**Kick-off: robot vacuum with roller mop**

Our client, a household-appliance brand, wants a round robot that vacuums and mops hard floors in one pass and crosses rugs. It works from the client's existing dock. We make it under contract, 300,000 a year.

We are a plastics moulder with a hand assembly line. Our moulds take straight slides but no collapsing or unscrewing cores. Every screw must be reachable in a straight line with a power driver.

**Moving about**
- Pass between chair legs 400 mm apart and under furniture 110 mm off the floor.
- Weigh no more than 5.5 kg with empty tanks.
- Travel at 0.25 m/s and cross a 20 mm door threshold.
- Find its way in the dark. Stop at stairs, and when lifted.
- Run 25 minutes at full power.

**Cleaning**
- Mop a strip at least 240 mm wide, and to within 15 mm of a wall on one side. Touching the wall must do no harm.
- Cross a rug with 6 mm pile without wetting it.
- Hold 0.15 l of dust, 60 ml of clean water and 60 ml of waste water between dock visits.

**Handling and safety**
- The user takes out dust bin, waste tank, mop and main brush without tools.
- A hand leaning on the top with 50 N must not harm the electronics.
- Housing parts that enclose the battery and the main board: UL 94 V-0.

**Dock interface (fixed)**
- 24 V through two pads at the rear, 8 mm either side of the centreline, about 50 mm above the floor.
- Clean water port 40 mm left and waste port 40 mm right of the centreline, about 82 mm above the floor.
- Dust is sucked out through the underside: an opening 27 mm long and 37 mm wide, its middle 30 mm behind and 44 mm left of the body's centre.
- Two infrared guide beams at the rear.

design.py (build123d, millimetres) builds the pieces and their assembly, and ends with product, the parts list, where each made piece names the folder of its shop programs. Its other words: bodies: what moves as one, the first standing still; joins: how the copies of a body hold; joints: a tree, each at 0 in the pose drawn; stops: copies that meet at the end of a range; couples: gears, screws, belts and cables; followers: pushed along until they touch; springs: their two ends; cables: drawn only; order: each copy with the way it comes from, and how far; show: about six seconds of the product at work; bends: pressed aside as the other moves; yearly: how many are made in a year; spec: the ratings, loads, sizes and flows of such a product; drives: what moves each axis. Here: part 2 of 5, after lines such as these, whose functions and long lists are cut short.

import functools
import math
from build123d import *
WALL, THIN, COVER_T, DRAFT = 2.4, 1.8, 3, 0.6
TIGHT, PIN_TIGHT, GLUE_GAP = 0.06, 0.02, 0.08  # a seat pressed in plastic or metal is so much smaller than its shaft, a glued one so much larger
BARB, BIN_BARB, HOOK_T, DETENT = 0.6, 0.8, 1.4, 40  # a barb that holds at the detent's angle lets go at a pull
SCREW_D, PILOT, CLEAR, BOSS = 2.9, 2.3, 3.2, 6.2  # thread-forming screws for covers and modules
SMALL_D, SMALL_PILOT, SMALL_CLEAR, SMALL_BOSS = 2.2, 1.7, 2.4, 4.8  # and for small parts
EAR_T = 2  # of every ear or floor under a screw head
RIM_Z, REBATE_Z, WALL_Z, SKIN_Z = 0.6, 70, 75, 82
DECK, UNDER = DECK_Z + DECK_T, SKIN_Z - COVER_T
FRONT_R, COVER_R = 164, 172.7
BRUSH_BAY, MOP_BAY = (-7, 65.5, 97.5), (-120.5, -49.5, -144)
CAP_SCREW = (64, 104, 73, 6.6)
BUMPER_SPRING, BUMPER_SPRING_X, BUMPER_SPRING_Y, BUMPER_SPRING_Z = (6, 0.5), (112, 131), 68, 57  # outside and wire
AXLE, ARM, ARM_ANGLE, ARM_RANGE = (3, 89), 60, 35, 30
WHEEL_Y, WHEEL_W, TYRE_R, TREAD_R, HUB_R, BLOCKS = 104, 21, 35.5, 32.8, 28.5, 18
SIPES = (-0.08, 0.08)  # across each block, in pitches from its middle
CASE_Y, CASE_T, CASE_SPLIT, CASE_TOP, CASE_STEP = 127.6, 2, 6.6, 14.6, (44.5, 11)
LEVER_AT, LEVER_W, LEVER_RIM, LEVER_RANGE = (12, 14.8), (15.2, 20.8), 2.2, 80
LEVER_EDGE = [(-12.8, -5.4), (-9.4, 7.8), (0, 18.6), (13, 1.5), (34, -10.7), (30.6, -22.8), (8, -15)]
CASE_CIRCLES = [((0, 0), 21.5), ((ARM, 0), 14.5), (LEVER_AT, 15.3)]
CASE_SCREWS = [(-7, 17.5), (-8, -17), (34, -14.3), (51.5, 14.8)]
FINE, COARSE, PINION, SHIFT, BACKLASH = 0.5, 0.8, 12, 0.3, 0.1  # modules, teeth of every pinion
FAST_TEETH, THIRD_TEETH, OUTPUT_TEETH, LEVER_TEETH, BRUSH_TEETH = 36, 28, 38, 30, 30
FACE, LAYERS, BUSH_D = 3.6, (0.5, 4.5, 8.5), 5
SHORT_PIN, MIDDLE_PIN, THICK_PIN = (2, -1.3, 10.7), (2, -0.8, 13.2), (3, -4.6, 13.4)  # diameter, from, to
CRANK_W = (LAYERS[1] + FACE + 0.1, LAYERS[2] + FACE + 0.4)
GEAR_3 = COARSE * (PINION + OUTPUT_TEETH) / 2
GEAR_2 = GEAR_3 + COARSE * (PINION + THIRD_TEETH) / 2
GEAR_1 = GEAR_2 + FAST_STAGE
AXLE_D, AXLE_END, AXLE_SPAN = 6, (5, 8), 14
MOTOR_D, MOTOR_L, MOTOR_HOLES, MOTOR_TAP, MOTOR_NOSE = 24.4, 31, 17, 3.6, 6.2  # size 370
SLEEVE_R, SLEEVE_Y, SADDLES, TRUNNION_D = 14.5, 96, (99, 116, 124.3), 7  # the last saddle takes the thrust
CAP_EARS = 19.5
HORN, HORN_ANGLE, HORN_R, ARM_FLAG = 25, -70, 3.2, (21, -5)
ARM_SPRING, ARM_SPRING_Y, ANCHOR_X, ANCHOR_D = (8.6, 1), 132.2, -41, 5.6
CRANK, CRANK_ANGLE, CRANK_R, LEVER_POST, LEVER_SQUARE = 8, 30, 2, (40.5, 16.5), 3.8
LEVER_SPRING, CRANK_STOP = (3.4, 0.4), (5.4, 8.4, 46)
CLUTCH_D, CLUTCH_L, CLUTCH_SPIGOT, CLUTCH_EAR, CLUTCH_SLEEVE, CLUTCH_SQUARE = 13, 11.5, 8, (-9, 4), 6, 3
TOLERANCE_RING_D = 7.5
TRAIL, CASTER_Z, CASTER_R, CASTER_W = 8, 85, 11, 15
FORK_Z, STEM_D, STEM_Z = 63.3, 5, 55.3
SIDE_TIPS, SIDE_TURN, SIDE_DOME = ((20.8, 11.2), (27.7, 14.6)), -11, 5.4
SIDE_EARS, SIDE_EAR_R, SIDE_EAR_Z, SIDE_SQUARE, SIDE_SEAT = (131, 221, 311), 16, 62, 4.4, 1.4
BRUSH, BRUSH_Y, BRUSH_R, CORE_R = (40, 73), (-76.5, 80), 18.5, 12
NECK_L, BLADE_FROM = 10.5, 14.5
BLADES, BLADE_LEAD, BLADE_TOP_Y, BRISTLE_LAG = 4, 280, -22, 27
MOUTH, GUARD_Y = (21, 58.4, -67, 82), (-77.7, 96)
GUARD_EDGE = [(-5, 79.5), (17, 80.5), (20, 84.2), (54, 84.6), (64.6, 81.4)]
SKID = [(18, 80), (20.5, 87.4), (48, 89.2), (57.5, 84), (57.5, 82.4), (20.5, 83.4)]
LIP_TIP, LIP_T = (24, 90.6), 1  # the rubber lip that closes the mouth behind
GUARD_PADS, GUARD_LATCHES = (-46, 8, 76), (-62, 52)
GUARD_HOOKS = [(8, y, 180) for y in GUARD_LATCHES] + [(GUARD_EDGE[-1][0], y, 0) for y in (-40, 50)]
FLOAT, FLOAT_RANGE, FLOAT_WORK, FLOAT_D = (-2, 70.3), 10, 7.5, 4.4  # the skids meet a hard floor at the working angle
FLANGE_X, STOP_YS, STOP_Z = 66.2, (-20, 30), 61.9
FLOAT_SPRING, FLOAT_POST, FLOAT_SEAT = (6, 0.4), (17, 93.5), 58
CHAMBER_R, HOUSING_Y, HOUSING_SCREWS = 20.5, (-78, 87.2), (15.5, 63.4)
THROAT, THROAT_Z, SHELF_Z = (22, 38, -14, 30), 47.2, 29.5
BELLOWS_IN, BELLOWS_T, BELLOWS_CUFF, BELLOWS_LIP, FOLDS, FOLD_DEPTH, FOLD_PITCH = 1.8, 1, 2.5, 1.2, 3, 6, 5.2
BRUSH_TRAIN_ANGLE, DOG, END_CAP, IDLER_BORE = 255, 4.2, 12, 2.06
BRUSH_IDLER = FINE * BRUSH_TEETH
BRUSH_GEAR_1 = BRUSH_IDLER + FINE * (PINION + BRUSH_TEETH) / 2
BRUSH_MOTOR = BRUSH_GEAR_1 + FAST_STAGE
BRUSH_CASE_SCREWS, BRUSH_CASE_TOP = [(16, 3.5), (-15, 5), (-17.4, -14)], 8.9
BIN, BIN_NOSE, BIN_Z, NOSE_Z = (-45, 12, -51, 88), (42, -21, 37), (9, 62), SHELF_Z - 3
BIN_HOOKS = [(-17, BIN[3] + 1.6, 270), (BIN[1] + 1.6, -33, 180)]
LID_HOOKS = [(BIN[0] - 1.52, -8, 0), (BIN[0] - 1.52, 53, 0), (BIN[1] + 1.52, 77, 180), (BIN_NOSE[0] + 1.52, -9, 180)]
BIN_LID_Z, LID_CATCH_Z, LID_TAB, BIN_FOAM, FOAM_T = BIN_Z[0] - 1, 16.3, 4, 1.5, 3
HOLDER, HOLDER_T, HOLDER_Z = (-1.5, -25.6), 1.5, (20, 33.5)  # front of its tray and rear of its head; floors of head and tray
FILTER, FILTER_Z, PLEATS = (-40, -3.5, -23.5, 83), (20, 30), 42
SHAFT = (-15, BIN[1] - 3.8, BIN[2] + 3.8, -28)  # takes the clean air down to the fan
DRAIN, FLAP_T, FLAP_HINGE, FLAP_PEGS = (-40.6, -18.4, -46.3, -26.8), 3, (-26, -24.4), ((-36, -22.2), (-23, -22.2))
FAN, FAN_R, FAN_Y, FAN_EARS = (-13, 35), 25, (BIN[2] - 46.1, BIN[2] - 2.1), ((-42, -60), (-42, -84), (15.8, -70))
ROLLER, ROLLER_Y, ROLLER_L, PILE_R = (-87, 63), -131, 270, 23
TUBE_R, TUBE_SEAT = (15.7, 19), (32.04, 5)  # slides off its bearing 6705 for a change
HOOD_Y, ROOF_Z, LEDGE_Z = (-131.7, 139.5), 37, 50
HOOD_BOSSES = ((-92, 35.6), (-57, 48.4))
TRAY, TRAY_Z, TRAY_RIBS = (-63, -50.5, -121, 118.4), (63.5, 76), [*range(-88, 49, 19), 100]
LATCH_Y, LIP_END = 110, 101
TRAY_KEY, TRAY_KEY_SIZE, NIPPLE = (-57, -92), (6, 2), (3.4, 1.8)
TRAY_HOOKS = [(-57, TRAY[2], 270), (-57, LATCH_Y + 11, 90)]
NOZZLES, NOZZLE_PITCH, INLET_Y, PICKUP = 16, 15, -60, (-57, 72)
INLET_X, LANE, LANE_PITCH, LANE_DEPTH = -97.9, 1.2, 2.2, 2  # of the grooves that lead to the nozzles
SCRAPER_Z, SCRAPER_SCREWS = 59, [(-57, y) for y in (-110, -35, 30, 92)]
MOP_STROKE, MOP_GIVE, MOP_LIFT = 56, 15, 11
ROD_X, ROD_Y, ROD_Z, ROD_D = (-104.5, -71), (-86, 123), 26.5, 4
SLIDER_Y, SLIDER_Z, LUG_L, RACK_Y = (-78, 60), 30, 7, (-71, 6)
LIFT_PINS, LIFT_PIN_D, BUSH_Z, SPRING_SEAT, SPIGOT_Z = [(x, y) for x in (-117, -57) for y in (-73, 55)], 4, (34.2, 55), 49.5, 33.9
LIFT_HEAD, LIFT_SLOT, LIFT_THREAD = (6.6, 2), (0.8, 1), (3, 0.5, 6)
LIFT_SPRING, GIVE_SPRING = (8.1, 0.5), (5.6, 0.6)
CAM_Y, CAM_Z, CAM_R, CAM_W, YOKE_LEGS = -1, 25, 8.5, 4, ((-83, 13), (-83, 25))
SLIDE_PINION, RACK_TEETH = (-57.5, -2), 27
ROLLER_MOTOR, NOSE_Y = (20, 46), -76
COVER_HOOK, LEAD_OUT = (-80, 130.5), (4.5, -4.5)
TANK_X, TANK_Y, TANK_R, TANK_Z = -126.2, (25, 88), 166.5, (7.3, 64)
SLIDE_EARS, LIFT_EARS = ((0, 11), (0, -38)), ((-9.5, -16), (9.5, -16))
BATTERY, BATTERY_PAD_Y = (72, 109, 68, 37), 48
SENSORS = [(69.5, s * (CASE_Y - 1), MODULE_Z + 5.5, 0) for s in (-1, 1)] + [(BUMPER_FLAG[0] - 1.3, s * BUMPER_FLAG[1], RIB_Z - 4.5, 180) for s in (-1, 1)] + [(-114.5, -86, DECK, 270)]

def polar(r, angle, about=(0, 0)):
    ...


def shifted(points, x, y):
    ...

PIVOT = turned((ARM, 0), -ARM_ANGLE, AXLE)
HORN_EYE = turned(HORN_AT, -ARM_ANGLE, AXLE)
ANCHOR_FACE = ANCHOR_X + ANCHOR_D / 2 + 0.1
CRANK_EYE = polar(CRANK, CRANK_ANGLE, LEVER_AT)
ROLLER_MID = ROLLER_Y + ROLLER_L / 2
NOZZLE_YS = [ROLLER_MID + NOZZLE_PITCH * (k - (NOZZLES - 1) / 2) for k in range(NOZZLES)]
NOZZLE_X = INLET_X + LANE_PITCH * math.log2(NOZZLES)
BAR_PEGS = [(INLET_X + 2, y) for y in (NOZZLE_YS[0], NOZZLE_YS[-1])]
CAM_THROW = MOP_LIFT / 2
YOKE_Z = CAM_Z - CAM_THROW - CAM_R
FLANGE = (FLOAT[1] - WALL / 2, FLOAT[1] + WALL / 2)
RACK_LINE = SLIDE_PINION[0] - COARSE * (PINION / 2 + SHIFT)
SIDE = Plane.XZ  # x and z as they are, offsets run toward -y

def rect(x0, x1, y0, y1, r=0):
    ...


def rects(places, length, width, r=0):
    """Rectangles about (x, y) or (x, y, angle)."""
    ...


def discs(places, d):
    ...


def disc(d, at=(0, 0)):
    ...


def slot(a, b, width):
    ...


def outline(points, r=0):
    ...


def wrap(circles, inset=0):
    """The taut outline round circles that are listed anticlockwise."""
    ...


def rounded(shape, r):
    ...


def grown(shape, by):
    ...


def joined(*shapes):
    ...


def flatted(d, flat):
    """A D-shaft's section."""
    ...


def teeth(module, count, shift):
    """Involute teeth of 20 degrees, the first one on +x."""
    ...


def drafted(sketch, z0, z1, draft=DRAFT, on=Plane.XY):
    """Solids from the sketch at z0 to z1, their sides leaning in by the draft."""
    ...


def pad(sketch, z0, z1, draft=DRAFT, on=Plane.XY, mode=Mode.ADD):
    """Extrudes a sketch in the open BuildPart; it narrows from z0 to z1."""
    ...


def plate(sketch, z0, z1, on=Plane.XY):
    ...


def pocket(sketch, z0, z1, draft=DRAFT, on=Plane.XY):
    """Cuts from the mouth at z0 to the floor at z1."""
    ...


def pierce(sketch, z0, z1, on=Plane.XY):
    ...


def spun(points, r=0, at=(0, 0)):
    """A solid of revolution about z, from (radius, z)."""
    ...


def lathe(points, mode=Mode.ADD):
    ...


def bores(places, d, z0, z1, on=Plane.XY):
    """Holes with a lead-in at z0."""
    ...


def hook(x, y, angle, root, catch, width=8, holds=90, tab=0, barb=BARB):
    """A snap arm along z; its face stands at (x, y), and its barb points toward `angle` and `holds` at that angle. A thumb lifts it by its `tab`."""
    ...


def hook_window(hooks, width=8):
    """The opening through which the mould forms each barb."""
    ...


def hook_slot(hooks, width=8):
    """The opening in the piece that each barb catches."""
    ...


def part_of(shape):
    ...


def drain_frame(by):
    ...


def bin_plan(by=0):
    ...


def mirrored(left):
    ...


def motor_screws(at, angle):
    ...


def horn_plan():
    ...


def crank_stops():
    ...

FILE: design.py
@functools.cache
def make_left_gear_cover():
    step, low = CASE_STEP
    pivot, ceiling, hull = (ARM, 0), CASE_TOP - CASE_T, drafted(wrap(CASE_CIRCLES), CASE_SPLIT, CASE_TOP)[0]
    with BuildPart() as cover:
        add(hull)
        fillet(cover.edges().group_by(Axis.Z)[-1], 2.4)
        pocket(rect(step, 90, -30, 40), CASE_TOP + 0.1, low, 3)
        pocket(wrap(CASE_CIRCLES, THIN), CASE_SPLIT, low - CASE_T)
        pocket(wrap(CASE_CIRCLES, THIN + 0.1) & rect(-30, step - THIN, -30, 40), CASE_SPLIT, ceiling)
        # screw columns, open to the side round each head
        add([part_of(column & drafted(wrap(CASE_CIRCLES, 0.9), CASE_SPLIT, CASE_TOP, 0)[0]) for at in CASE_SCREWS for column in drafted(disc(7.6, at), CASE_SPLIT, ceiling + 0.5 if at[0] < step else low - 1, -DRAFT)])
        pocket(joined(*[slot(at, polar(6, a, at), 4.8) for at, a in zip(CASE_SCREWS, (112, 245, 277, 75))]), CASE_TOP + 0.1, CASE_SPLIT + EAR_T, 1)
        pierce(discs(CASE_SCREWS, SMALL_CLEAR), CASE_SPLIT, CASE_TOP)
        # ear over the horn, trunnion, thrust bosses, the crank's stops and the pinion's keeper
        pad(horn_plan(), CASE_SPLIT, CASE_SPLIT + EAR_T)
        pad(disc(TRUNNION_D, pivot), low, low + 5)
        pocket(disc(3.4, pivot), low + 5, low)
        plate(disc(4.6, (GEAR_1, 0)), LAYERS[1] + FACE + 0.15, low - CASE_T)
        plate(disc(4.6, (GEAR_1, 0)), low, low + 0.8)
        plate(disc(5.2, (GEAR_2, 0)) + disc(7.4, (GEAR_3, 0)), LAYERS[2] + FACE + 0.15, ceiling)
        pad(crank_stops(), ceiling, LAYERS[2] + 0.1)
        pad(disc(3.4, pivot), low - CASE_T, LAYERS[1] + 0.1)
        for u, layer, (d, _, end) in ((GEAR_1, 1, SHORT_PIN), (GEAR_2, 2, MIDDLE_PIN), (GEAR_3, 2, THICK_PIN)):
            bores([(u, 0)], d - PIN_TIGHT, LAYERS[layer] + FACE + 0.15, end + 0.1)
        pierce(disc(5.7, LEVER_AT), LAYERS[1], CASE_TOP)
    return cover.part


def make_right_gear_cover():
    return mirrored(make_left_gear_cover())


def saddle_bore(y):
    """It follows the draft of the motor sleeve."""
    return 2 * SLEEVE_R + 0.2 - 2 * (CASE_Y - CASE_T - y) * math.tan(math.radians(DRAFT))


def cap_bore():
    return drafted(disc(saddle_bore(SADDLES[0] + 15)), 15, -5, DRAFT, SIDE)


def cap_boss():
    return CAP_SCREW[0] - PIVOT[0], SADDLES[0] - CAP_SCREW[1]


@functools.cache
def make_left_pivot_cap():
    ears = [(-CAP_EARS, 0), (CAP_EARS, 0)]
    with BuildPart() as cap:
        plate(disc(2 * SLEEVE_R + 4.2), -5, 15, SIDE)
        pad(rect(-20, 20, -11, 2.5), 0, 20, mode=Mode.INTERSECT)
        plate(slot(*ears, 6.6), 0, EAR_T)
        pad(disc(BOSS - 0.4, cap_boss()), CAP_SCREW[2] - PIVOT[1], 4, -DRAFT)
        add(cap_bore(), mode=Mode.SUBTRACT)
        bores([cap_boss()], PILOT, CAP_SCREW[2] - PIVOT[1], 10.7)
        pierce(discs(ears, CLEAR), 0, EAR_T)
    return cap.part


def make_right_pivot_cap():
    return mirrored(make_left_pivot_cap())


def hub_outside():
    return drafted(disc(2 * HUB_R), 0, WHEEL_W, -DRAFT)[0]


def make_wheel_hub():
    seat = CASE_Y - AXLE_SPAN - WHEEL_Y
    with BuildPart() as hub:
        add(hub_outside())
        pocket(disc(2 * (HUB_R - WALL)), WHEEL_W, WALL)
        pad(disc(10), WALL, seat - 0.6)
        plate(disc(8), seat - 0.6, seat)
        pad(rects([(*polar(15.8, a), a) for a in range(0, 360, 45)], 22.6, 1.5), WALL, seat - 1)
        bores([(0, 0)], AXLE_END[0] - TIGHT, seat, seat - AXLE_END[1] - 0.2)
    return hub.part


def make_tyre():
    pitch, middle = 360 / BLOCKS, WHEEL_W / 2
    with BuildPart() as tyre:
        for turn, face in ((0, 0), (pitch / 2, WHEEL_W)):
            angles = [turn + pitch * k for k in range(BLOCKS)]
            sipes = [(TYRE_R - deep, f + aside) for f in SIPES for deep, aside in ((0, -0.025), (0.4, 0), (0, 0.025))]
            corners = ((TREAD_R, -0.33), (TYRE_R, -0.24), *sipes, (TYRE_R, 0.24), (TREAD_R, 0.33))
            pad(outline([polar(r, a + f * pitch) for a in angles for r, f in corners]), middle, face)
            pocket(joined(*[outline([polar(29.9, a - 3.4), polar(32.8, a), polar(29.9, a + 3.4)]) for a in angles]), face, face + math.copysign(3, middle - face), 0)
        add(hub_outside(), mode=Mode.SUBTRACT)
    return tyre.part


def axle_profile(journal=AXLE_D):
    end, reach = AXLE_END[0] / 2, AXLE_SPAN / 2 + AXLE_END[1]
    half = [(0, reach), (end - 0.4, reach), (end, reach - 0.4), (end, AXLE_SPAN / 2), (journal / 2, AXLE_SPAN / 2 - 0.4)]
    return [*[(r, -z) for r, z in half], *half[::-1]]


def make_axle():  # knurled at both ends
    with BuildPart() as axle:
        lathe(axle_profile())
    return axle.part


def make_motor_pinion():
    with BuildPart() as pinion:
        plate(teeth(FINE, PINION, SHIFT), 0, FACE + 0.2)
        pierce(flatted(2 - TIGHT, 1.6 - TIGHT), 0, FACE + 0.2)
    return pinion.part


def make_first_gear():
    with BuildPart() as gear:
        plate(teeth(FINE, FAST_TEETH, -SHIFT), 0, FACE)
        plate(teeth(FINE, PINION, SHIFT), FACE, LAYERS[1] - LAYERS[0] + FACE)
        pierce(disc(15) - disc(8.4), 0, 1.4)
        pierce(disc(2.1), 0, 10)
    return gear.part


def make_second_gear():
    with BuildPart() as gear:
        plate(teeth(FINE, FAST_TEETH, -SHIFT), 0, FACE)
        plate(teeth(COARSE, PINION, SHIFT), FACE, LAYERS[2] - LAYERS[1] + FACE)
        pierce(disc(15) - disc(5.6), 0, 1.8)
        pierce(disc(2.1), 0, 10)
    return gear.part


def make_third_gear():
    shoulder = LAYERS[2] - LAYERS[0]
    with BuildPart() as gear:
        plate(teeth(COARSE, PINION, SHIFT), 0, shoulder)
        plate(teeth(COARSE, THIRD_TEETH, -SHIFT), shoulder, shoulder + FACE)
        pierce(disc(BUSH_D - PIN_TIGHT), 0, 14)
    return gear.part


def make_output_gear():
    with BuildPart() as gear:
        plate(teeth(COARSE, OUTPUT_TEETH, -SHIFT), LAYERS[0], LAYERS[0] + FACE)
        plate(disc(8), 0, LAYERS[0])
        plate(disc(10), LAYERS[0] + FACE, AXLE_END[1])
        pierce(disc(AXLE_END[0] - PIN_TIGHT), 0, AXLE_END[1])
    return gear.part


def make_lever_gear():
    with BuildPart() as gear:
        plate(teeth(COARSE, LEVER_TEETH, -SHIFT), 0, FACE)
        pierce(disc(TOLERANCE_RING_D - PIN_TIGHT), 0, FACE)
    return gear.part


def make_lever_shaft():  # with the crank of the return spring
    top, square = LEVER_W[1] - 1.8, rects([(0, 0)], LEVER_SQUARE, LEVER_SQUARE, 0.3)
    with BuildPart() as shaft:
        pad(disc(6.8) + slot((0, 0), (CRANK, 0), 2 * CRANK_R), *CRANK_W, 1)
        pad(disc(5.6), CRANK_W[1], LEVER_W[0] - 0.4, 1)
        pad(square, LEVER_W[0] - 0.4, top)
        pocket(disc(1.6, (CRANK, 0)), *CRANK_W[::-1], 1.5)
        pocket(rects([(0, 0)], CLUTCH_SQUARE + 0.15, CLUTCH_SQUARE + 0.15, 0.2), CRANK_W[0], CRANK_W[0] + 3.4, 1)
    return shaft.part


def lever_plan():
    heel, back, crest, hollow, toe, tip, belly = LEVER_EDGE
    with BuildSketch() as sketch:
        with BuildLine():
            ThreePointArc(crest, back, heel)
            ThreePointArc(heel, belly, tip)
            Line(tip, toe)
            ThreePointArc(toe, hollow, crest)
        make_face()
        fillet(sketch.vertices(), LEVER_RIM + 0.8)
    return sketch.sketch


def lever_core():
    edges = grown(lever_plan(), -LEVER_RIM).edges()
    face = Face(Wire([e if e.geom_type == GeomType.LINE else Edge.make_three_point_arc(e @ 0, e @ 0.5, e @ 1) for e in edges]))
    return drafted(face, *LEVER_W)[0]


@functools.cache
def make_left_lever():
    with BuildPart() as lever:
        add(lever_core())
        pocket(rounded(outline([(-8, -3.4), (-0.6, 11), (8, 0), (28.4, -12.6), (27, -17.4), (8, -10.6)]), 1.2) - disc(9.4), LEVER_W[0], LEVER_W[1] - 2)
        plate(disc(8.4), LEVER_W[0] - 0.4, LEVER_W[0])
        pocket(rects([(0, 0, CRANK_ANGLE - ARM_ANGLE)], LEVER_SQUARE + GLUE_GAP, LEVER_SQUARE + GLUE_GAP, 0.3), LEVER_W[0] - 0.4, LEVER_W[1] - 1.6)
    return lever.part


def make_right_lever():
    return mirrored(make_left_lever())


@functools.cache
def make_left_lever_rim():
    with BuildPart() as rim:
        pad(lever_plan(), *LEVER_W)
        fillet(rim.edges().group_by(Axis.Z)[-1], 0.8)
        add(lever_core(), mode=Mode.SUBTRACT)
    return rim.part


def make_right_lever_rim():
    return mirrored(make_left_lever_rim())


def coil(sizes, length):
    outside, wire = sizes
    with BuildPart() as spring:
        plate(disc(outside) - disc(outside - 2 * wire), 0, length)
    return spring.part


ARM_SPRING_L = HORN_EYE[0] - HORN_R - ANCHOR_FACE
LEVER_SPRING_L = math.dist(CRANK_EYE, LEVER_POST) - CRANK_R - 1.2
LIFT_SPRING_L = SPRING_SEAT - SLIDER_Z - WALL
FLOAT_SPRING_L = FLANGE[0] - FLOAT_SEAT
GIVE_SPRING_L = SLIDER_Y[1] - LUG_L - RACK_Y[1]
BUMPER_SPRING_L = BUMPER_SPRING_X[1] - BUMPER_SPRING_X[0]


def make_suspension_spring():
    return coil(ARM_SPRING, ARM_SPRING_L)


def make_lever_spring():
    return coil(LEVER_SPRING, LEVER_SPRING_L)


def make_lift_spring():
    return coil(LIFT_SPRING, LIFT_SPRING_L)


def make_give_spring():
    return coil(GIVE_SPRING, GIVE_SPRING_L)


def make_float_spring():
    return coil(FLOAT_SPRING, FLOAT_SPRING_L)


def make_bumper_spring():
    return coil(BUMPER_SPRING, BUMPER_SPRING_L)


# Caster and side brush
def fork_dome(inset, top):
    rows = [(0, 24.2, FORK_Z + 3), (0.3, 23.4, 74), (3.6, 19.6, 82), (TRAIL, 14.6, CASTER_Z + 3.5)]
    dome = Solid.make_loft([Wire.make_circle(r - inset, Plane((x, 0, z))) for x, r, z in rows])
    return dome & drafted(disc(60), FORK_Z, top, 0)[0] if inset else dome


def make_caster_fork():
    hub, floor = (TRAIL, 0), CASTER_Z - CASTER_R - 1
    with BuildPart() as fork:
        add(fork_dome(0, CASTER_Z + 3.5))
        add(fork_dome(2.2, floor - 2), mode=Mode.SUBTRACT)
        add(part_of((fork_dome(2.2, 82.5) & drafted(rect(-60, 21, -60, 60), FORK_Z, 90, 25)[0]) - drafted(disc(27.6, hub), floor - 2, 90, -1.2)[0]), mode=Mode.SUBTRACT)
        pocket(disc(25.4, hub), CASTER_Z + 4, floor, 1.2)
        pad(disc(STEM_D + 3.4), FORK_Z, floor - 1, -1.5)
        bores([(0, 0)], STEM_D - 0.5 - TIGHT, FORK_Z, floor - 1.6)
        pocket(rect(TRAIL - 1.8, TRAIL + 1.8, -14.2, 14.2), CASTER_Z + 4, CASTER_Z + 2.2, 2)
        pierce(disc(2 - PIN_TIGHT, (TRAIL, CASTER_Z)), -25, 25, SIDE)
    return fork.part


def make_caster_wheel():
    half, hub = CASTER_W / 2, 11.9
    with BuildPart() as wheel:
        with BuildSketch(SIDE):
            with BuildLine():
                ThreePointArc((CASTER_R - 2.4, -half), (CASTER_R, 0), (CASTER_R - 2.4, half))
                Polyline((CASTER_R - 2.4, half), (7.2, half), (7, 1.2), (2.9, 1.2), (2.5, hub), (1.22, hub), (1.08, 0), (1.22, -hub), (2.5, -hub), (2.9, -1.2), (7, -1.2), (7.2, -half), (CASTER_R - 2.4, -half))
            make_face()
        revolve(axis=Axis.Z)
    return wheel.part


def pin_profile(head, shank, length, tip, grip):
    return [(0, -1.5), (head / 2 - 0.3, -1.5), (head / 2, -1.2), (head / 2, 0), (shank / 2, 0), (shank / 2, length - 0.3), (tip / 2, length), (tip / 2, length + grip - 0.4), (tip / 2 - 0.4, length + grip), (0, length + grip)]


def headed_pin(sizes):
    with BuildPart() as pin:
        lathe(pin_profile(*sizes))
    return pin.part


STEM = (STEM_D + 3, STEM_D, FORK_Z - STEM_Z, STEM_D - 0.5, 7)


def make_caster_stem():  # knurled at its tip
    return headed_pin(STEM)


def tuft_plane(tip):
    return Plane((*tip, 0), x_dir=(0, 0, 1), z_dir=(0, 1, 0))


def make_side_brush():
    inner, outer = SIDE_TIPS
    wrist = (outer[0], outer[1] - 4)
    with BuildPart() as brush:
        with BuildSketch(SIDE):
            with BuildLine():
                Polyline((3.4, SIDE_DOME), (0, SIDE_DOME), (0, -3), (10.8, -3), (10.8, 0))
                ThreePointArc((10.8, 0), (7.8, 3.7), (3.4, SIDE_DOME))
            make_face()
        revolve(axis=Axis.Z)
        with BuildLine() as path:
            Line(outer, wrist)
            TangentArc(wrist, (8.3, -2.7), tangent=(0, -1))
        sweep(tuft_plane(outer) * disc(5.6), path.line)
        plate(disc(5), -11.5, 0, tuft_plane(inner))
        lathe([(4.8, -3), (8.8, -3), (8.6, -0.2), (6.6, 2.1), (4.6, 3)], Mode.SUBTRACT)
        pocket(rects([(0, 0)], SIDE_SQUARE + 0.15, SIDE_SQUARE + 0.15), -3, SIDE_SEAT)
        pocket(disc(4.5), SIDE_DOME, SIDE_SEAT + EAR_T)
        pierce(disc(SMALL_D), 0, 9)
        for tip in SIDE_TIPS:
            pierce(disc(3 + GLUE_GAP), -4, 0, tuft_plane(tip))
    return brush.part


# Main brush module
def throat_plan(by=0):
    return grown(rect(*THROAT, 3), by) if by else rect(*THROAT, 3)


def end_cap_notch():
    return drafted(rect(BRUSH[0] - END_CAP / 2 - 0.1, BRUSH[0] + END_CAP / 2 + 0.1, BRUSH_Y[1], 95), BRUSH[1] - END_CAP / 2 - 0.05, SKIN_Z, -DRAFT)


def stop_rib():
    """It rests on the chassis when the module is in, and on the front cover when it hangs out."""
    front, lean = BATTERY[0] - 1, math.radians(FLOAT_RANGE)
    out = FLOAT[1] + (UNDER - FLOAT[1] - (front - FLOAT[0]) * math.sin(lean)) / math.cos(lean)
    return outline([(BRUSH[0] + 16, STOP_Z), (front, STOP_Z), (front, out), (FLANGE_X, out), (FLANGE_X, FLOAT[1]), (BRUSH[0] + 16, FLOAT[1])])


def make_brush_housing():
    left, right = HOUSING_Y
    screws = [(x, FLOAT[1]) for x in HOUSING_SCREWS]
    with BuildPart() as housing:
        plate(disc(2 * CHAMBER_R + 4.4, BRUSH), -left, -right - 2, SIDE)
        pad(rect(0, 80, left - 5, right), FLOAT[1], 45, mode=Mode.INTERSECT)
        plate(rect(-5, FLANGE_X, left, right + 3, 0) + rect(-5, 11.5, -98.8, 98.8, 2) + rect(5, FLOAT_POST[0] + 4, right - 3, 98.8, 2), *FLANGE)
        pad(throat_plan(2.1), FLOAT[1], THROAT_Z)
        pad(rect(BRUSH[0] + CHAMBER_R + 0.1, BRUSH[0] + CHAMBER_R + 1.8, left + 9, right), FLANGE[1], 80)
        plate(discs(screws, SMALL_BOSS), -left, -left - 8, SIDE)
        plate(disc(FLOAT_D, FLOAT), 98, 102, SIDE)
        plate(disc(FLOAT_D, FLOAT), -102, -98, SIDE)
        # stop ribs, and the spigot of the spring that presses the module onto the floor
        for y in STOP_YS:
            plate(stop_rib(), -y - WALL / 2, -y + WALL / 2, SIDE)
        pad(disc(4.8, FLOAT_POST), FLANGE[0], FLANGE[0] - 2.5, 8)
        add(part_of(drafted(disc(2 * CHAMBER_R, BRUSH), -left + 1, -right, 0, SIDE)[0] & drafted(rect(0, 80, left - 5, right - 2.2), SKIN_Z, 45)[0]), mode=Mode.SUBTRACT)
        pad(throat_plan(), THROAT_Z, FLOAT[1], -DRAFT, mode=Mode.SUBTRACT)
        add(end_cap_notch(), mode=Mode.SUBTRACT)
        for end in (55, SKIN_Z):
            pad(hook_slot(GUARD_HOOKS), FLOAT[1], end, -DRAFT, mode=Mode.SUBTRACT)
        bores(screws, SMALL_PILOT, -left, -left - 6.2, SIDE)
    return housing.part


def guard_body(drop, plan):
    edge = [(-8, GUARD_EDGE[0][1]), *GUARD_EDGE[1:], (72, GUARD_EDGE[-1][1] - 2.2)]
    side = outline([(-8, 60), *[(x, z - drop) for x, z in edge], (72, 60)])
    return (drafted(side, -110, 110, 0, SIDE)[0] & drafted(plan, FLANGE[1], 90)[0]).solid()


def make_brush_guard():
    rear, front = GUARD_EDGE[0][0], GUARD_EDGE[-1][0]
    with BuildPart() as guard:
        add(guard_body(0, rect(rear, front + 0.1, *GUARD_Y, 1.5)))
        for y in (MOUTH[2] - 4, MOUTH[3] + 7):
            add(part_of(drafted(outline(SKID), -110, 110, 0, SIDE)[0] & drafted(rect(15, 60, y - 1.8, y + 1.8), 79, 90, 2)[0]))
        plate(rects([(2, y) for y in GUARD_PADS], 6, 9, 1), 79, 81.2)
        add(guard_body(2, rect(rear + 2, 71, GUARD_Y[0] - 5, GUARD_Y[1] - 2)), mode=Mode.SUBTRACT)
        pierce(rect(*MOUTH, 5), 75, 90)
        for x, y, angle in GUARD_HOOKS[:2]:
            pierce(rect(rear + 2.5, x + 0.1, y - 7, y + 8, 0), 75, 90)
            plate(rect(rear + 1, 4.5, y - 8, y - 4.8), 78.4, 80.6)
        for x, y, angle in GUARD_HOOKS:
            add(hook(x, y, angle, 80 if angle == 0 else 79.2, FLANGE[0]))
        # ribs that hold the brush's end cap
        pad(rect(BRUSH[0] - 5, BRUSH[0] + 5, MOUTH[3] + 1.5, MOUTH[3] + 3.5), 83.5, BRUSH[1] + END_CAP / 2 + 0.05)
        pad(rect(BRUSH[0] - 5, BRUSH[0] + 5, BRUSH_Y[1] + 8.1, BRUSH_Y[1] + 10.1), 83.5, BRUSH[1])
    return guard.part


def lip_section():
    """Its foot lies on the guard's slope behind the mouth, and its blade leans over the mouth's edge."""
    heel, knee = GUARD_EDGE[1:3]
    return [heel, knee, (knee[0] + 0.6, knee[1] + 0.05), (LIP_TIP[0] + LIP_T / 2, LIP_TIP[1]), (LIP_TIP[0] - LIP_T / 2, LIP_TIP[1]), (knee[0] - 0.8, knee[1] + 0.6), (heel[0] - 1.4, heel[1] + 0.1)]


def make_guard_lip():
    with BuildPart() as lip:
        plate(outline(lip_section()), -MOUTH[3], -MOUTH[2], SIDE)
    return lip.part


def on_train(distance):
    return polar(distance, BRUSH_TRAIN_ANGLE)


def brush_box(inset=0):
    right, left, _ = BRUSH_CASE_SCREWS
    return wrap([(right, 5.6), ((0, -1), 12.5), (left, 6), (on_train(BRUSH_MOTOR), 13.5)], inset)


def brush_case_lugs():
    return [(x - BRUSH[0], FLOAT[1] - BRUSH[1]) for x in HOUSING_SCREWS]


def make_brush_gear_case():
    pins = [on_train(BRUSH_GEAR_1), on_train(BRUSH_IDLER)]
    with BuildPart() as case:
        plate(joined(brush_box(), disc(2 * CHAMBER_R + 4.4) & rect(-30, 30, -30, 0), slot(*brush_case_lugs(), 5.6)), -CASE_T, 0)
        pad(brush_box() - brush_box(1.7), 0, BRUSH_CASE_TOP, 1)
        pad(discs(BRUSH_CASE_SCREWS, SMALL_BOSS) + rects([(19, 3.5, 0), (-18, 5, 0), (-19.6, -14, 0)], 3, 1.4), 0, BRUSH_CASE_TOP, 1)
        pad(disc(16.4), 0, 4)
        plate(disc(4.6, pins[0]), 0, LAYERS[0] - 0.15)
        pad(disc(5.6, pins[1]) - disc(20, pins[0]), 0, LAYERS[1] - 0.15)
        bores([(0, 0)], 13 - TIGHT, 4, -1)
        pierce(joined(disc(11), disc(MOTOR_NOSE + 0.1, on_train(BRUSH_MOTOR)), discs(motor_screws(on_train(BRUSH_MOTOR), BRUSH_TRAIN_ANGLE), CLEAR), discs(brush_case_lugs(), SMALL_CLEAR)), -CASE_T, 0)
        bores(pins[:1], 2 - PIN_TIGHT, LAYERS[0] - 0.15, SHORT_PIN[1])
        pierce(disc(2 - PIN_TIGHT, pins[1]), SHORT_PIN[1], LAYERS[1])
        bores(BRUSH_CASE_SCREWS, SMALL_PILOT, BRUSH_CASE_TOP, 2)
    return case.part

def make_brush_gear_cover():
    pins = [on_train(BRUSH_GEAR_1), on_train(BRUSH_IDLER)]
    with BuildPart() as cover:
        plate(brush_box(), 0, CASE_T)
        pad((brush_box() - brush_box(1.7)) & rect(-30, 30, 7.6, 20), CASE_T, BRUSH_BAY[2] - 1.5 + HOUSING_Y[0] - CASE_T - BRUSH_CASE_TOP)
        plate(discs([*pins, (0, 0)], 4.6), LAYERS[1] + FACE + 0.15 - BRUSH_CASE_TOP, 0)
        pad(disc(3.4, on_train(BRUSH_MOTOR)), 0, LAYERS[1] + 0.1 - BRUSH_CASE_TOP)
        plate(discs(pins, 4.6), CASE_T, CASE_T + 0.9)
        bores(pins, 2 - PIN_TIGHT, LAYERS[1] + FACE + 0.15 - BRUSH_CASE_TOP, SHORT_PIN[2] + 0.1 - BRUSH_CASE_TOP)
        pierce(discs(BRUSH_CASE_SCREWS, SMALL_CLEAR), -1, CASE_T)
    return cover.part


def make_brush_idler():  # oil-impregnated, so that no acetal gear meshes with acetal at the brush's torque
    with BuildPart() as gear:
        plate(teeth(FINE, BRUSH_TEETH, -SHIFT), 0, FACE)
        pierce(disc(IDLER_BORE), 0, FACE)
    return gear.part


def make_brush_gear():  # with its journal and square dog
    with BuildPart() as gear:
        plate(teeth(FINE, BRUSH_TEETH, SHIFT), LAYERS[1], LAYERS[1] + FACE)
        plate(disc(8), 4, LAYERS[1])
        plate(disc(6 + TIGHT), -1.5, 4)
        pad(rects([(0, 0)], DOG, DOG, 0.3), -1.5, -7.5)
        pocket(disc(2.6), LAYERS[1] + FACE, -1)
    return gear.part


CORE_L = BRUSH_Y[1] - 1 - BRUSH_Y[0]
BLADE_START = (BRUSH_Y[0] - BLADE_TOP_Y) * 360 / BLADE_LEAD


def make_brush_core():
    with BuildPart() as core:
        plate(disc(2 * CORE_R), NECK_L, CORE_L)
        pad(disc(9), NECK_L, 0)
        pocket(disc(21), CORE_L - 3, NECK_L + WALL)
        pierce(disc(21), CORE_L - 3, CORE_L)
        pocket(rects([(0, 0)], DOG + 0.25, DOG + 0.25), 0, NECK_L)
    return core.part


def twisted(section, angle, z0, z1):
    start = Location((0, 0, z0), angle + z0 * 360 / BLADE_LEAD)
    return Solid.extrude_linear_with_rotation(start * section.face(), (0, 0, z0), (0, 0, z1 - z0), (z1 - z0) * 360 / BLADE_LEAD)


@functools.cache
def blade_sleeve():
    section = outline([polar(11.4, -26), polar(13.1, -24), polar(13.2, -6), polar(BRUSH_R, 2), polar(BRUSH_R, 6), polar(13.2, 3), polar(13, 9), polar(11, 9)])
    with BuildPart() as sleeve:
        add([twisted(section, BLADE_START + 360 * k / BLADES, BLADE_FROM - 1, CORE_L - 2) for k in range(BLADES)])
        plate(disc(2 * CORE_R + 3.2), NECK_L + 1, BLADE_FROM)
        plate(disc(2 * CORE_R + 3.2), CORE_L - 3.5, CORE_L - 0.5)
    return sleeve.part


def make_brush_blades():
    with BuildPart() as blades:
        add(blade_sleeve())
        pierce(disc(2 * CORE_R), 0, CORE_L)
    return blades.part


def make_brush_plug():
    with BuildPart() as plug:
        lathe([(0, -1), (8.6, -1), (8.7, -3), (10.5 - GLUE_GAP / 2, -3), (10.5 - GLUE_GAP / 2, 0), (CORE_R, 0), (CORE_R, 1), (2.7, 1), (2.7, 1.5), (2 + TIGHT / 2, 1.5), (2 + TIGHT / 2, 5.3), (1.7, 5.7), (0, 5.7)])
    return plug.part


def make_brush_end_cap():
    with BuildPart() as cap:
        pad(rects([(0, 0)], END_CAP, END_CAP, 1.5), 0, 7.5)
        bores([(0, 0)], 9 - TIGHT, 0, 4)
        pocket(disc(7.6), 4, 5.6, 5)
    return cap.part


# Dust bin
def holder_plan(by=0):
    """The filter's tray, and the head that leads from it to the shaft."""
    plan = bin_plan(-3) & (rect(-60, HOLDER[0], -60, 100) + rect(-60, BIN[1], -60, HOLDER[1] + 1))
    return grown(plan, by) if by else plan


def bin_mouth():
    """What the filter holder leaves open of the bin's top."""
    return (bin_plan(-2.1) & rect(HOLDER[0] + 0.5, 60, HOLDER[1] + 1.5, 100)).faces()[0]


def fan_hole():
    return disc(32, FAN) & rect(SHAFT[0], 60, HOLDER_Z[0] + 4, 60)


def make_dust_bin():
    top, floor = BIN_Z
    x0, x1, y0, y1 = SHAFT
    with BuildPart() as dust_bin:
        pad(bin_plan(), top, floor)
        pad(rect(BIN[1] - 0.6, 60, -60, 100), NOSE_Z, floor + 1, -DRAFT, mode=Mode.SUBTRACT)
        plate(bin_plan(1.5), top, top + 2.2)
        pad(rects([(*polar(1.5, a, (x, y)), a) for x, y, a in LID_HOOKS], 2.9, 8), top + 2.2, LID_CATCH_Z)
        pocket(bin_plan(-2), top, top + 3)
        pocket(bin_plan(-2.5), top + 3, NOSE_Z - 2)
        pad(rect(BIN[0] + 2.75, BIN[1] - 3.2, BIN[2] + 2.75, BIN[3] - 2.75, 2.5), NOSE_Z - 2, floor - 2, mode=Mode.SUBTRACT)
        # inlet, with a chimney that keeps the dirt from falling back
        pad(throat_plan(1.4) + rect(THROAT[1] - 3, BIN_NOSE[0] - 1.5, THROAT[2] - 1.4, THROAT[3] + 1.4), NOSE_Z - 2, NOSE_Z - 6)
        pocket(throat_plan(0.1), NOSE_Z, NOSE_Z - 6)
        # rests of the filter holder, the shaft, the flat seat of the fan's gasket, and the way to the fan
        pad(rects([(BIN[0] + 4.4, y) for y in (0, 60)], 5, 1.8) + rects([(x, BIN[3] - 4.4) for x in (-32, -10)], 1.8, 5), floor - 2, HOLDER_Z[1])
        pad(rect(x0 - 1.8, BIN[1] - 1.5, BIN[2] + 1.5, y1 + 1.8, 2.5), HOLDER_Z[0] + 2, floor - 1, -DRAFT)
        pocket(rect(*SHAFT, 1.5), HOLDER_Z[0] + 2, floor - 2)
        plate(disc(43, FAN), -BIN[2], -BIN[2] - 1, SIDE)
        pierce(fan_hole(), -BIN[2] + 1, -y0 - 0.6, SIDE)
        # emptying hole, and the holes that its flap buttons into
        pierce(rect(*DRAIN, 2) + discs(FLAP_PEGS, 2.4), floor - 2, floor)
    return dust_bin.part


def make_filter_holder():  # it lifts out with the filter, and leaves the whole bin open
    top, (head, floor) = BIN_Z[0], HOLDER_Z
    with BuildPart() as holder:
        pad(holder_plan(), top, floor)
        pad(rect(-60, 60, -60, HOLDER[1]) + rect(HOLDER[0] - 0.3, 60, -60, 100), head, floor + 1, -DRAFT, mode=Mode.SUBTRACT)
        pocket(holder_plan(-HOLDER_T), top, head - HOLDER_T)
        pocket(rounded(grown(rect(*FILTER), 0.3), 0.5), head - HOLDER_T, floor - HOLDER_T)
        pierce(filter_window() - rects([(0, y) for y in (12, 47)], 99, 2.4), floor - HOLDER_T, floor)
        pierce(rounded(grown(rect(*SHAFT), -0.8), 1), head - HOLDER_T, head)
    return holder.part


def lid_tabs(by=0):
    """The thumb tabs of the two front hooks."""
    return rects([(*polar(-HOOK_T - 0.1 - LID_TAB / 2, a, (x, y)), a) for x, y, a in LID_HOOKS[2:]], LID_TAB + 0.2 + 2 * by, 8 + 2 * by)


def make_bin_lid():  # it hooks in at the rear and is latched at the front
    top, grip = BIN_LID_Z, rect(-30, -14, 22, 56, 6)
    with BuildPart() as lid:
        plate(bin_plan(1.5) + rects(LID_HOOKS, 4.4, 12, 1) - rects(BIN_HOOKS, 3, 9) - hook_window(LID_HOOKS) - lid_tabs(), top - 2.2, top)
        add([hook(*h, top - 0.5, LID_CATCH_Z, tab=LID_TAB * (k > 1)) for k, h in enumerate(LID_HOOKS)])
        plate(grown(bin_mouth(), -0.05) - grown(bin_mouth(), -1.6), top, top + 2.8)
        pad(grown(grip, THIN), top, top + 9, 3)
        pocket(grip - rect(-40, 0, 37.8, 40.2), top - 2.2, top + 7, 3)
        # ribs that press the filter onto its gasket
        pad(rects([(x, y) for x in (FILTER[0] + 1.2, FILTER[1] - 1.2) for y in (0, 66)], 1.4, 14), top, FILTER_Z[0] - 0.05)
    return lid.part


def sheet(plan, thickness):
    with BuildPart() as flat:
        plate(plan, 0, thickness)
    return flat.part


def make_emptying_flap():  # a stiff panel on a thin hinge; two barbed nipples hold it
    nipple = [(0, 0), (1.3, 0), (1.3, -2), (1.9, -2), (1.9, -2.6), (0.9, -4.4), (0, -4.4)]
    with BuildPart() as flap:
        plate(drain_frame(-0.3), 0, FLAP_T)
        pierce(rect(-60, 0, *FLAP_HINGE), 0, FLAP_T - 1)
        add([spun(nipple, at=peg) for peg in FLAP_PEGS])
    return flap.part


def make_port_gasket():
    return sheet(drain_frame(3.4) - drain_frame(0.3), FOAM_T)


def make_inlet_gasket():
    return sheet(throat_plan(3.7) - throat_plan(0.6), FOAM_T)


def make_shaft_gasket():
    return sheet(rounded(grown(rect(*SHAFT), 1.1), 2.5) - rounded(grown(rect(*SHAFT), -2), 1), FOAM_T)


BELLOWS_Z = THROAT_Z - FOLDS * FOLD_PITCH / 2
BELLOWS_ENDS = (SHELF_Z - BELLOWS_T - BELLOWS_Z, THROAT_Z + BELLOWS_CUFF - BELLOWS_Z)


def bellows_body(by):
    """All that lies inside the bellows' outer (by = its wall) or inner face (by = 0)."""
    with BuildPart() as body:
        plate(throat_plan(BELLOWS_IN + by), *BELLOWS_ENDS)
        for middle in (FOLD_PITCH * (k - (FOLDS - 1) / 2) for k in range(FOLDS)):
            high = (FOLD_PITCH / 2 - BELLOWS_T) / 2 + by
            plate(throat_plan(BELLOWS_IN + FOLD_DEPTH + by), middle - high, middle + high)
    return body.part


def make_throat_bellows():  # 30 Shore A; its lip buttons into the chassis, and its folds open as the brush floats down
    with BuildPart() as bellows:
        add(bellows_body(BELLOWS_T))
        plate(throat_plan(BELLOWS_IN + BELLOWS_T + BELLOWS_LIP), BELLOWS_ENDS[0], BELLOWS_ENDS[0] + BELLOWS_T)
        add(bellows_body(0), mode=Mode.SUBTRACT)
    return bellows.part


def make_fan_gasket():
    return sheet(disc(42) - disc(32), FOAM_T)


def filter_window():
    return rounded(grown(rect(*FILTER), -3.1), 1)


def make_filter_gasket():
    return sheet(rect(*FILTER, 1) - filter_window(), FOAM_T)


def make_bin_gasket():  # it seals the rims of bin and filter holder
    return sheet(bin_plan(0.92) - bin_mouth() - (holder_plan(-2.6) + rects([((FILTER[0] + FILTER[1]) / 2, y) for y in (0, 66)], FILTER[1] - FILTER[0] - 0.6, 15)), BIN_FOAM)


def make_battery_pad():
    return sheet(rects([(0, 0)], 30, 24, 2), FOAM_T)


def make_pump_pad():
    return sheet(rects([(0, 0)], 16, 32, 2), 1.5)


def make_tray_filter():  # it closes round the waste pipe's mouth
    return sheet(rects([((TRAY[0] + TRAY[1]) / 2 - PICKUP[0], 0)], 8.8, 36, 1) - disc(3.2), 4)


# Mop carriage
HOOD_OUTSIDE = [(-113.4, 50.5), (-100, ROOF_Z), (-74, ROOF_Z), (-62, LEDGE_Z), (TRAY[1] + 0.1, LEDGE_Z)]
HOOD_INSIDE = [(-111.2, 52.4), (-99, ROOF_Z + 2.2), (-75, ROOF_Z + 2.2), (-63, LEDGE_Z + 2.2), (TRAY[1] - 2.1, LEDGE_Z + 2.2)]


def hood_corners():
    return rect(-125, -100, -150, 150) - disc(2 * COVER_R - 6.4)


def tray_key(by=0):
    """The blade on the tray that places it in the hood, so that its hooks keep their hold."""
    return rects([TRAY_KEY], *[size + 2 * by for size in TRAY_KEY_SIZE])


def make_mop_hood():
    left, right = HOOD_Y
    ledge, rim = LEDGE_Z + 2.2, TRAY_Z[0]
    with BuildPart() as hood:
        plate(outline([*HOOD_OUTSIDE, (TRAY[1] - 0.1, rim), (TRAY[1] - 1.9, rim), *HOOD_INSIDE[::-1], (-111.4, rim), (-113.2, rim)]), -right, -left, SIDE)
        # bosses for the two end plates
        for x, z in HOOD_BOSSES:
            for y0, y1 in ((left - 1, left + 7), (right - 6.5, right + 1)):
                boss = drafted(disc(5, (x, z)) + outline([(x - 2.5, z), (x + 2.5, z), (x + 2.6, z + 2.2), (x - 2.6, z + 2.2)]), -right, -left, 0, SIDE)[0]
                add(part_of(boss & drafted(rect(x - 9, x + 9, y0, y1), z + 3, z - 4)[0]))
        # long greased bushes of the lift pins, with the springs round them: one places the hood, one is slotted toward it, two run free
        plate(rects([(x + 0.7, y) for x, y in LIFT_PINS if x < ROLLER[0]], 10, 8.8, 1), SPRING_SEAT, ledge)
        plate(discs([p for p in LIFT_PINS if p[0] > ROLLER[0]], 8.8), SPRING_SEAT, LEDGE_Z)
        pad(discs(LIFT_PINS, 6.9), SPRING_SEAT, BUSH_Z[0], 0.5)
        pad(discs(LIFT_PINS, 6.9), ledge, BUSH_Z[1], 0.5)
        *free, first, (x, y) = LIFT_PINS
        pad(disc(LIFT_PIN_D + 0.15, first) + slot((x, y - 0.3), (x, y + 0.3), LIFT_PIN_D + 0.15) + discs(free, LIFT_PIN_D + 0.8), *BUSH_Z, -0.5, mode=Mode.SUBTRACT)
        # posts of yoke and scraper
        pad(discs(YOKE_LEGS, SMALL_BOSS + 0.4), ROOF_Z, SLIDER_Z + 1)
        bores(YOKE_LEGS, SMALL_PILOT, SLIDER_Z + 1, ROOF_Z + 0.6)
        pad(discs(SCRAPER_SCREWS, SMALL_BOSS), ledge, SCRAPER_Z)
        bores(SCRAPER_SCREWS, SMALL_PILOT, SCRAPER_Z, LEDGE_Z + 1.4)
        # waste pipe and nozzles
        pad(disc(5.4, PICKUP), ledge, TRAY_Z[1] - 3.5)
        pad(disc(NIPPLE[0], PICKUP), LEDGE_Z - 8, LEDGE_Z, -DRAFT)
        pad(disc(NIPPLE[1], PICKUP), LEDGE_Z + 1, TRAY_Z[1], -DRAFT, mode=Mode.SUBTRACT)
        pad(disc(NIPPLE[1], PICKUP), LEDGE_Z + 1, LEDGE_Z - 9, -DRAFT, mode=Mode.SUBTRACT)
        pierce(discs([(NOZZLE_X, y) for y in NOZZLE_YS], 1), ROOF_Z, ROOF_Z + 2.2)
        pad(discs(BAR_PEGS, 2), ROOF_Z, ROOF_Z - LANE_DEPTH, 3)
        pierce(hook_slot(TRAY_HOOKS, 7) + tray_key(0.07), LEDGE_Z, ledge)
        pierce(rect(COVER_HOOK[0] - 4.3, COVER_HOOK[0] + 4.3, COVER_HOOK[1] - 2.8, COVER_HOOK[1] + 0.05), ROOF_Z, ROOF_Z + 2.2)
        bores(HOOD_BOSSES, SMALL_PILOT, -left, -left - 5.8, SIDE)
        bores(HOOD_BOSSES, SMALL_D + 0.1, -right, 5.2 - right, SIDE)
        pad(hood_corners(), LEDGE_Z + 1, 70, -DRAFT, mode=Mode.SUBTRACT)
        pad(hood_corners(), LEDGE_Z + 1, 30, -DRAFT, mode=Mode.SUBTRACT)
    return hood.part


def nozzle_tree():
    """Grooves that fork four times, so that the way to each nozzle is equally long."""
    grooves, forks, x, reach = [rect(INLET_X - LANE / 2, INLET_X + LANE / 2, INLET_Y, ROLLER_MID)], [ROLLER_MID], INLET_X, NOZZLE_PITCH * NOZZLES / 4
    while len(forks) < NOZZLES:
        x += LANE_PITCH
        grooves += [rects([(x - LANE_PITCH / 2, y) for y in forks], LANE_PITCH + LANE, LANE), rects([(x, y) for y in forks], LANE, 2 * reach + LANE)]
        forks, reach = [y + way * reach for y in forks for way in (-1, 1)], reach / 2
    return joined(*grooves)


def make_nozzle_bar():  # laser-welded onto the hood
    inlet, thick = (INLET_X, INLET_Y), LANE_DEPTH + 1.4
    with BuildPart() as bar:
        pad(rect(INLET_X - 2, NOZZLE_X + 2, NOZZLE_YS[0] - 6, NOZZLE_YS[-1] + 6, 1.5), 0, -thick)
        pad(disc(NIPPLE[0], inlet), -10, -thick, -DRAFT)
        pierce(nozzle_tree(), -LANE_DEPTH, 0)
        pierce(discs(BAR_PEGS, 2 + GLUE_GAP), -thick, 0)
        pierce(disc(NIPPLE[1], inlet), -10, 0)
    return bar.part


SCRAPER_X, SCRAPER_T = (-66, -60.6), 0.61


def scraper_edge():
    tabs = [p for x, y in SCRAPER_SCREWS for p in ((SCRAPER_X[1], y - 4), (x + 3.4, y - 4), (x + 3.4, y + 4), (SCRAPER_X[1], y + 4))]
    y0, y1 = TRAY[2] + 2.5, TRAY[3] - 1.8
    return [(SCRAPER_X[0], y0), (SCRAPER_X[1], y0), *tabs, (SCRAPER_X[1], y1), (SCRAPER_X[0], y1)]


def make_scraper():
    with BuildPart() as scraper:
        plate(outline(scraper_edge(), 0.8), 0, SCRAPER_T)
        pierce(discs(SCRAPER_SCREWS, SMALL_CLEAR), 0, SCRAPER_T)
    return scraper.part


def make_mop_tray():
    x0, x1, y0, y1 = TRAY
    rim, floor = TRAY_Z
    with BuildPart() as tray:
        pad(rect(*TRAY, 1.2), rim, floor)
        pocket(rect(x0 + 1.5, x1 - 1.5, y0 + 1.6, y1 - 1.6, 0.5), rim, floor - 2)
        pierce(disc(4 + GLUE_GAP, (TRAY_HOOKS[1][0], LATCH_Y)), floor - 0.8, floor)
        pad(tray_key(), LEDGE_Z, floor - 1, -DRAFT)
        pad(rects([(TRAY_KEY[0], TRAY_KEY[1] + 2.6)], 1.6, 5), LEDGE_Z + 3, floor - 1, -DRAFT)
        # lip, ribs and pad on its underside
        plate(rect(x0 + 0.3, x0 + 1.7, y0 + 0.4, LIP_END), floor, floor + 2.8)
        for y in TRAY_RIBS:
            plate(outline([(x0 + 1, floor), (x1 - 2, floor), (x0 + 1, floor + 2.6)]), -y - 0.6, -y + 0.6, SIDE)
        plate(rect(x0 + 3.2, x1 - 1.4, 53, LIP_END - 4, 1), floor, floor + 1.4)
        pierce(discs([(-57.5, 57), (-55, 60), (-57, 64)], 2), floor + 0.6, floor + 2)
        add(hook(*TRAY_HOOKS[0], rim + 0.5, LEDGE_Z, 7))
    return tray.part


def make_tray_latch():
    x, y, angle = TRAY_HOOKS[1]
    floor = TRAY_Z[1]
    with BuildPart() as latch:
        plate(rect(x - 4.6, x + 4.6, LATCH_Y - 5.5, y - 0.3, 1.5), floor, floor + 3)
        chamfer(latch.edges().group_by(Axis.Z)[-1], 0.7)
        plate(disc(4, (x, LATCH_Y)), floor - 0.7, floor)
        add(hook(x, y, angle, floor + 0.5, LEDGE_Z, 6))
    return latch.part


def end_plate_bosses(way):
    return [(x - ROLLER[0], way * (z - ROLLER[1])) for x, z in HOOD_BOSSES]


def make_motor_cap():
    roof, ledge = end_plate_bosses(1)
    shelf = TRAY_Z[1] - ROLLER[1]
    with BuildPart() as cap:
        plate(wrap([((0, 0), 15), (roof, 3.1), (ledge, 4), ((TRAY[1] - ROLLER[0] - 3, shelf - 2.5), 2.5)]), 0, EAR_T)
        pad(disc(30), EAR_T, 5.6, 2)
        chamfer(cap.edges().group_by(Axis.Z)[-1], 1.4)
        pad(rect(7.5, TRAY[1] - ROLLER[0] - 2.6, shelf - 2.2, shelf - 0.1), EAR_T, 11)
        pad(rect(TRAY[0] - ROLLER[0] + 0.4, TRAY[1] - ROLLER[0] - 2.6, shelf - 2.2, shelf - 0.1), 0, HOOD_Y[0] - TRAY[2] + 1.2)
        plate(disc(27.4), -1.2, 0)
        pocket(disc(SEAT_D + 0.2), -1.2, 3.6, 0.8)
        pierce(discs([roof, ledge], SMALL_CLEAR) + disc(4.4, LEAD_OUT), 0, 7)
    return cap.part


NOSE_W, SEAT_D, SEAT_W = HOOD_Y[0] - NOSE_Y, 25.01, (-5.2, 3.6)
ROLLER_SCREWS = [(0, -7.5), (0, 7.5)]


def make_motor_tube(stock=0):  # its bearing seat is turned
    with BuildPart() as tube:
        pad(disc(SEAT_D + 2 * stock), *SEAT_W[::-1], 1 if stock else 0)
        pad(disc(24.8), SEAT_W[0], NOSE_W)
        pad(disc(ROLLER_MOTOR[0] + 0.2), NOSE_W + 2, 3.6, -DRAFT, mode=Mode.SUBTRACT)
        pad(disc(10.6), NOSE_W, NOSE_W - 3, 2)
        pocket(disc(8), NOSE_W - 3, NOSE_W, 1.5)
        pocket(disc(6.3) + discs(ROLLER_SCREWS, SMALL_CLEAR), NOSE_W, NOSE_W + 2, 2)
    return tube.part


def make_roller_dog():
    with BuildPart() as dog:
        pad(rects([(0, 0)], 9, 9, 1.5), 0, 9)
        chamfer(dog.edges().group_by(Axis.Z)[-1], 0.8)
        pierce(flatted(4 - TIGHT, 3.5 - TIGHT), 0, 9)
    return dog.part


def make_roller_tube():
    with BuildPart() as tube:
        plate(disc(2 * TUBE_R[1]) - disc(2 * TUBE_R[0]), 0, ROLLER_L)
        pierce(disc(TUBE_SEAT[0]), 0, TUBE_SEAT[1])
    return tube.part


def make_roller_hub():
    with BuildPart() as hub:
        pad(disc(2 * TUBE_R[0] - GLUE_GAP), 0, 10, 0.8)
        pocket(disc(2 * TUBE_R[0] - 3.6) - rects([(0, 0)], 13, 13, 2.5), 0, 8)
        pocket(rects([(0, 0)], 9.3, 9.3, 1.5), 0, 8.6)
    return hub.part


def make_roller_plug():
    with BuildPart() as plug:
        pad(disc(2 * TUBE_R[0] - GLUE_GAP), 0, 7, 0.8)
        pocket(disc(2 * TUBE_R[0] - 3.6) - disc(13), 0, 5, 1.5)
        bores([(0, 0)], 9 - TIGHT, 7, 3)
        pocket(disc(7.6), 3, 1.6, 5)
    return plug.part


def cover_hook():
    return COVER_HOOK[0] - ROLLER[0], ROLLER[1] - ROOF_Z + 0.1, 270


def make_roller_cover():
    roof, ledge = end_plate_bosses(-1)
    with BuildPart() as cover:
        plate(wrap([((0, 0), 13), (ledge, 3.5), ((cover_hook()[0] + 4, roof[1]), 3), (roof, 3.1)]), 0, EAR_T)
        pad(discs([roof, ledge], SMALL_D), 0, -4.5, 1.5)
        lathe([(0, 0), (2.8, 0), (2.6, -0.5), (2 + TIGHT / 2, -0.5), (2 + TIGHT / 2, -4.3), (1.7, -4.7), (0, -4.7)])
        pierce(hook_window([cover_hook()]) & rect(-20, 20, 0, cover_hook()[1] + 0.1), 0, EAR_T)
        add(hook(*cover_hook(), 0.5, COVER_HOOK[1] - HOOD_Y[1], holds=DETENT))
        pad(rect(-0.8, 0.8, -9, 9), EAR_T, EAR_T + 3.5, 2)  # to pull it off by
    return cover.part


LIFT_PIN_L = BUSH_Z[1] + MOP_LIFT - SPIGOT_Z


def lift_pin_profile(thread):
    """The thread is rolled on a thinner blank, which stays as its neck."""
    d, pitch, length = LIFT_THREAD
    neck, end, head = (d - 0.65 * pitch) / 2, LIFT_PIN_L + length, LIFT_HEAD[0] / 2
    tip = [(neck, LIFT_PIN_L + pitch), (d / 2, LIFT_PIN_L + pitch), (d / 2, end)] if thread else [(neck, end)]
    return [(0, -LIFT_HEAD[1]), (head - 0.3, -LIFT_HEAD[1]), (head, 0.3 - LIFT_HEAD[1]), (head, 0), (LIFT_PIN_D / 2, 0), (LIFT_PIN_D / 2, LIFT_PIN_L), (neck, LIFT_PIN_L), *tip, (0, end)]


def make_lift_pin():  # a slotted shoulder screw M3
    with BuildPart() as pin:
        lathe(lift_pin_profile(True))
        pierce(rects([(0, 0)], 8, LIFT_SLOT[0]), -LIFT_HEAD[1], LIFT_SLOT[1] - LIFT_HEAD[1])
    return pin.part


def slider_lugs():
    return [(x, y) for x in ROD_X for y in (SLIDER_Y[0] + LUG_L / 2, SLIDER_Y[1] - LUG_L / 2)]


def lift_ears():
    return shifted(LIFT_EARS, ROLLER[0], CAM_Y - 1)


def slider_bores(y, side):
    return drafted(discs([(x, ROD_Z) for x in ROD_X], ROD_D + 0.32), -y - side, side * (LUG_L + 1) - y, 0.7, SIDE)


def make_mop_slider(tapped=True):
    y0, y1 = SLIDER_Y
    top, flag = SLIDER_Z + WALL, SENSORS[-1]
    with BuildPart() as slider:
        plate(joined(rect(-108.5, -66, y0, y1, 0), rect(-121.2, -52.8, y0, y0 + 12, 2), rect(-121.2, -52.8, y1 - 12, y1, 2), rect(flag[0] - 1, flag[0] + 1, flag[1] - 2, y0 + 1)), SLIDER_Z, top)
        pierce(joined(rect(-101.5, -77, CAM_Y - 2, YOKE_LEGS[1][1] + 6, 2), disc(7, (INLET_X, INLET_Y))), SLIDER_Z, top)
        pad(rects(slider_lugs(), 7, LUG_L), SLIDER_Z, ROD_Z - 3.3)
        pad(discs(LIFT_PINS, 7), SLIDER_Z, SLIDER_Z - 4, 1)
        pad(discs(LIFT_PINS, 6.9), top, SPIGOT_Z, 8)
        pad(discs(lift_ears(), SMALL_BOSS), SLIDER_Z, SLIDER_Z - 6)
        pad(rect(ROD_X[1] + 3.4, ROD_X[1] + 5, RACK_Y[1] + MOP_GIVE, RACK_Y[1] + MOP_GIVE + 8), SLIDER_Z, ROD_Z - 2)
        pad(rects([(-81, -50), (-81, 42)], 10, 1.6), top, ROOF_Z - 0.2)
        if tapped:
            pierce(discs(LIFT_PINS, LIFT_THREAD[0]), SLIDER_Z - 4, SPIGOT_Z)
        pocket(discs(lift_ears(), SMALL_PILOT + 0.1), SLIDER_Z - 6, SLIDER_Z - 0.8, 1)
        add(slider_bores(y0, -1) + slider_bores(y1, 1), mode=Mode.SUBTRACT)
    return slider.part


def make_mop_rack():
    y0, y1 = RACK_Y
    pitch, flank, top = math.pi * COARSE, math.tan(math.radians(20)), SLIDER_Z - 0.2
    half = lambda rise: pitch / 4 - BACKLASH * COARSE / 2 - rise * flank
    middles = [SLIDE_PINION[1] + pitch * (k + 0.5) for k in range(3 - RACK_TEETH, 3)]
    edge = [(RACK_LINE + rise, y + side * half(rise)) for y in middles for rise, side in ((-1.25 * COARSE, -1), (0.95 * COARSE, -1), (0.95 * COARSE, 1), (-1.25 * COARSE, 1))]
    back, root = ROD_X[1] + ROD_D / 2 + 1.6, RACK_LINE - 1.25 * COARSE
    with BuildPart() as rack:
        plate(outline([(back, y0 + 0.3), (root, y0 + 0.3), *edge, (root, y1), (back, y1)]), ROD_Z - 2.6, top)
        pad(rects([(ROD_X[1] + 0.4, y0 + 3), (ROD_X[1] + 0.4, y1 - 3)], 7.6, 6), top, ROD_Z - 3.3)
        pierce(disc(ROD_D + 0.2, (ROD_X[1], ROD_Z)), -y1, -y0, SIDE)
    return rack.part


def make_slide_pinion():
    with BuildPart() as pinion:
        plate(teeth(COARSE, PINION, SHIFT), 0, 5.4)
        pierce(flatted(3 - TIGHT, 2.5 - TIGHT), 0, 5.4)
    return pinion.part


def make_lift_cam():
    with BuildPart() as cam:
        pad(disc(2 * CAM_R, (CAM_THROW, 0)), 0, CAM_W)
        pocket(disc(8.4, (CAM_THROW + 2, 0)), CAM_W, 1.8)
        pierce(flatted(3 - TIGHT, 2.5 - TIGHT), 0, CAM_W)
    return cam.part


def make_lift_yoke():
    foot = SLIDER_Z + 1
    with BuildPart() as yoke:
        plate(rect(-95, -78, CAM_Y - 1, YOKE_LEGS[1][1] + 5, 2), YOKE_Z - WALL, YOKE_Z)
        pad(discs(YOKE_LEGS, 8.4) + rect(-84, -82, YOKE_LEGS[0][1], YOKE_LEGS[1][1]), YOKE_Z, foot)
        pocket(discs(YOKE_LEGS, 5.2), YOKE_Z - WALL, foot - EAR_T)
        pierce(discs(YOKE_LEGS, SMALL_CLEAR), YOKE_Z, foot)
    return yoke.part


def make_rod_clip():
    return sheet(rect(-3, 3, -3, 8, 1.5) - disc(SMALL_CLEAR), EAR_T)


# Water tanks; both are drawn on the right, and the clean one is then mirrored
def tank_plan(by=0):
    plan = rounded(disc(2 * TANK_R) & rect(-180, TANK_X, *TANK_Y), 4)
    return grown(plan, by) if by else plan
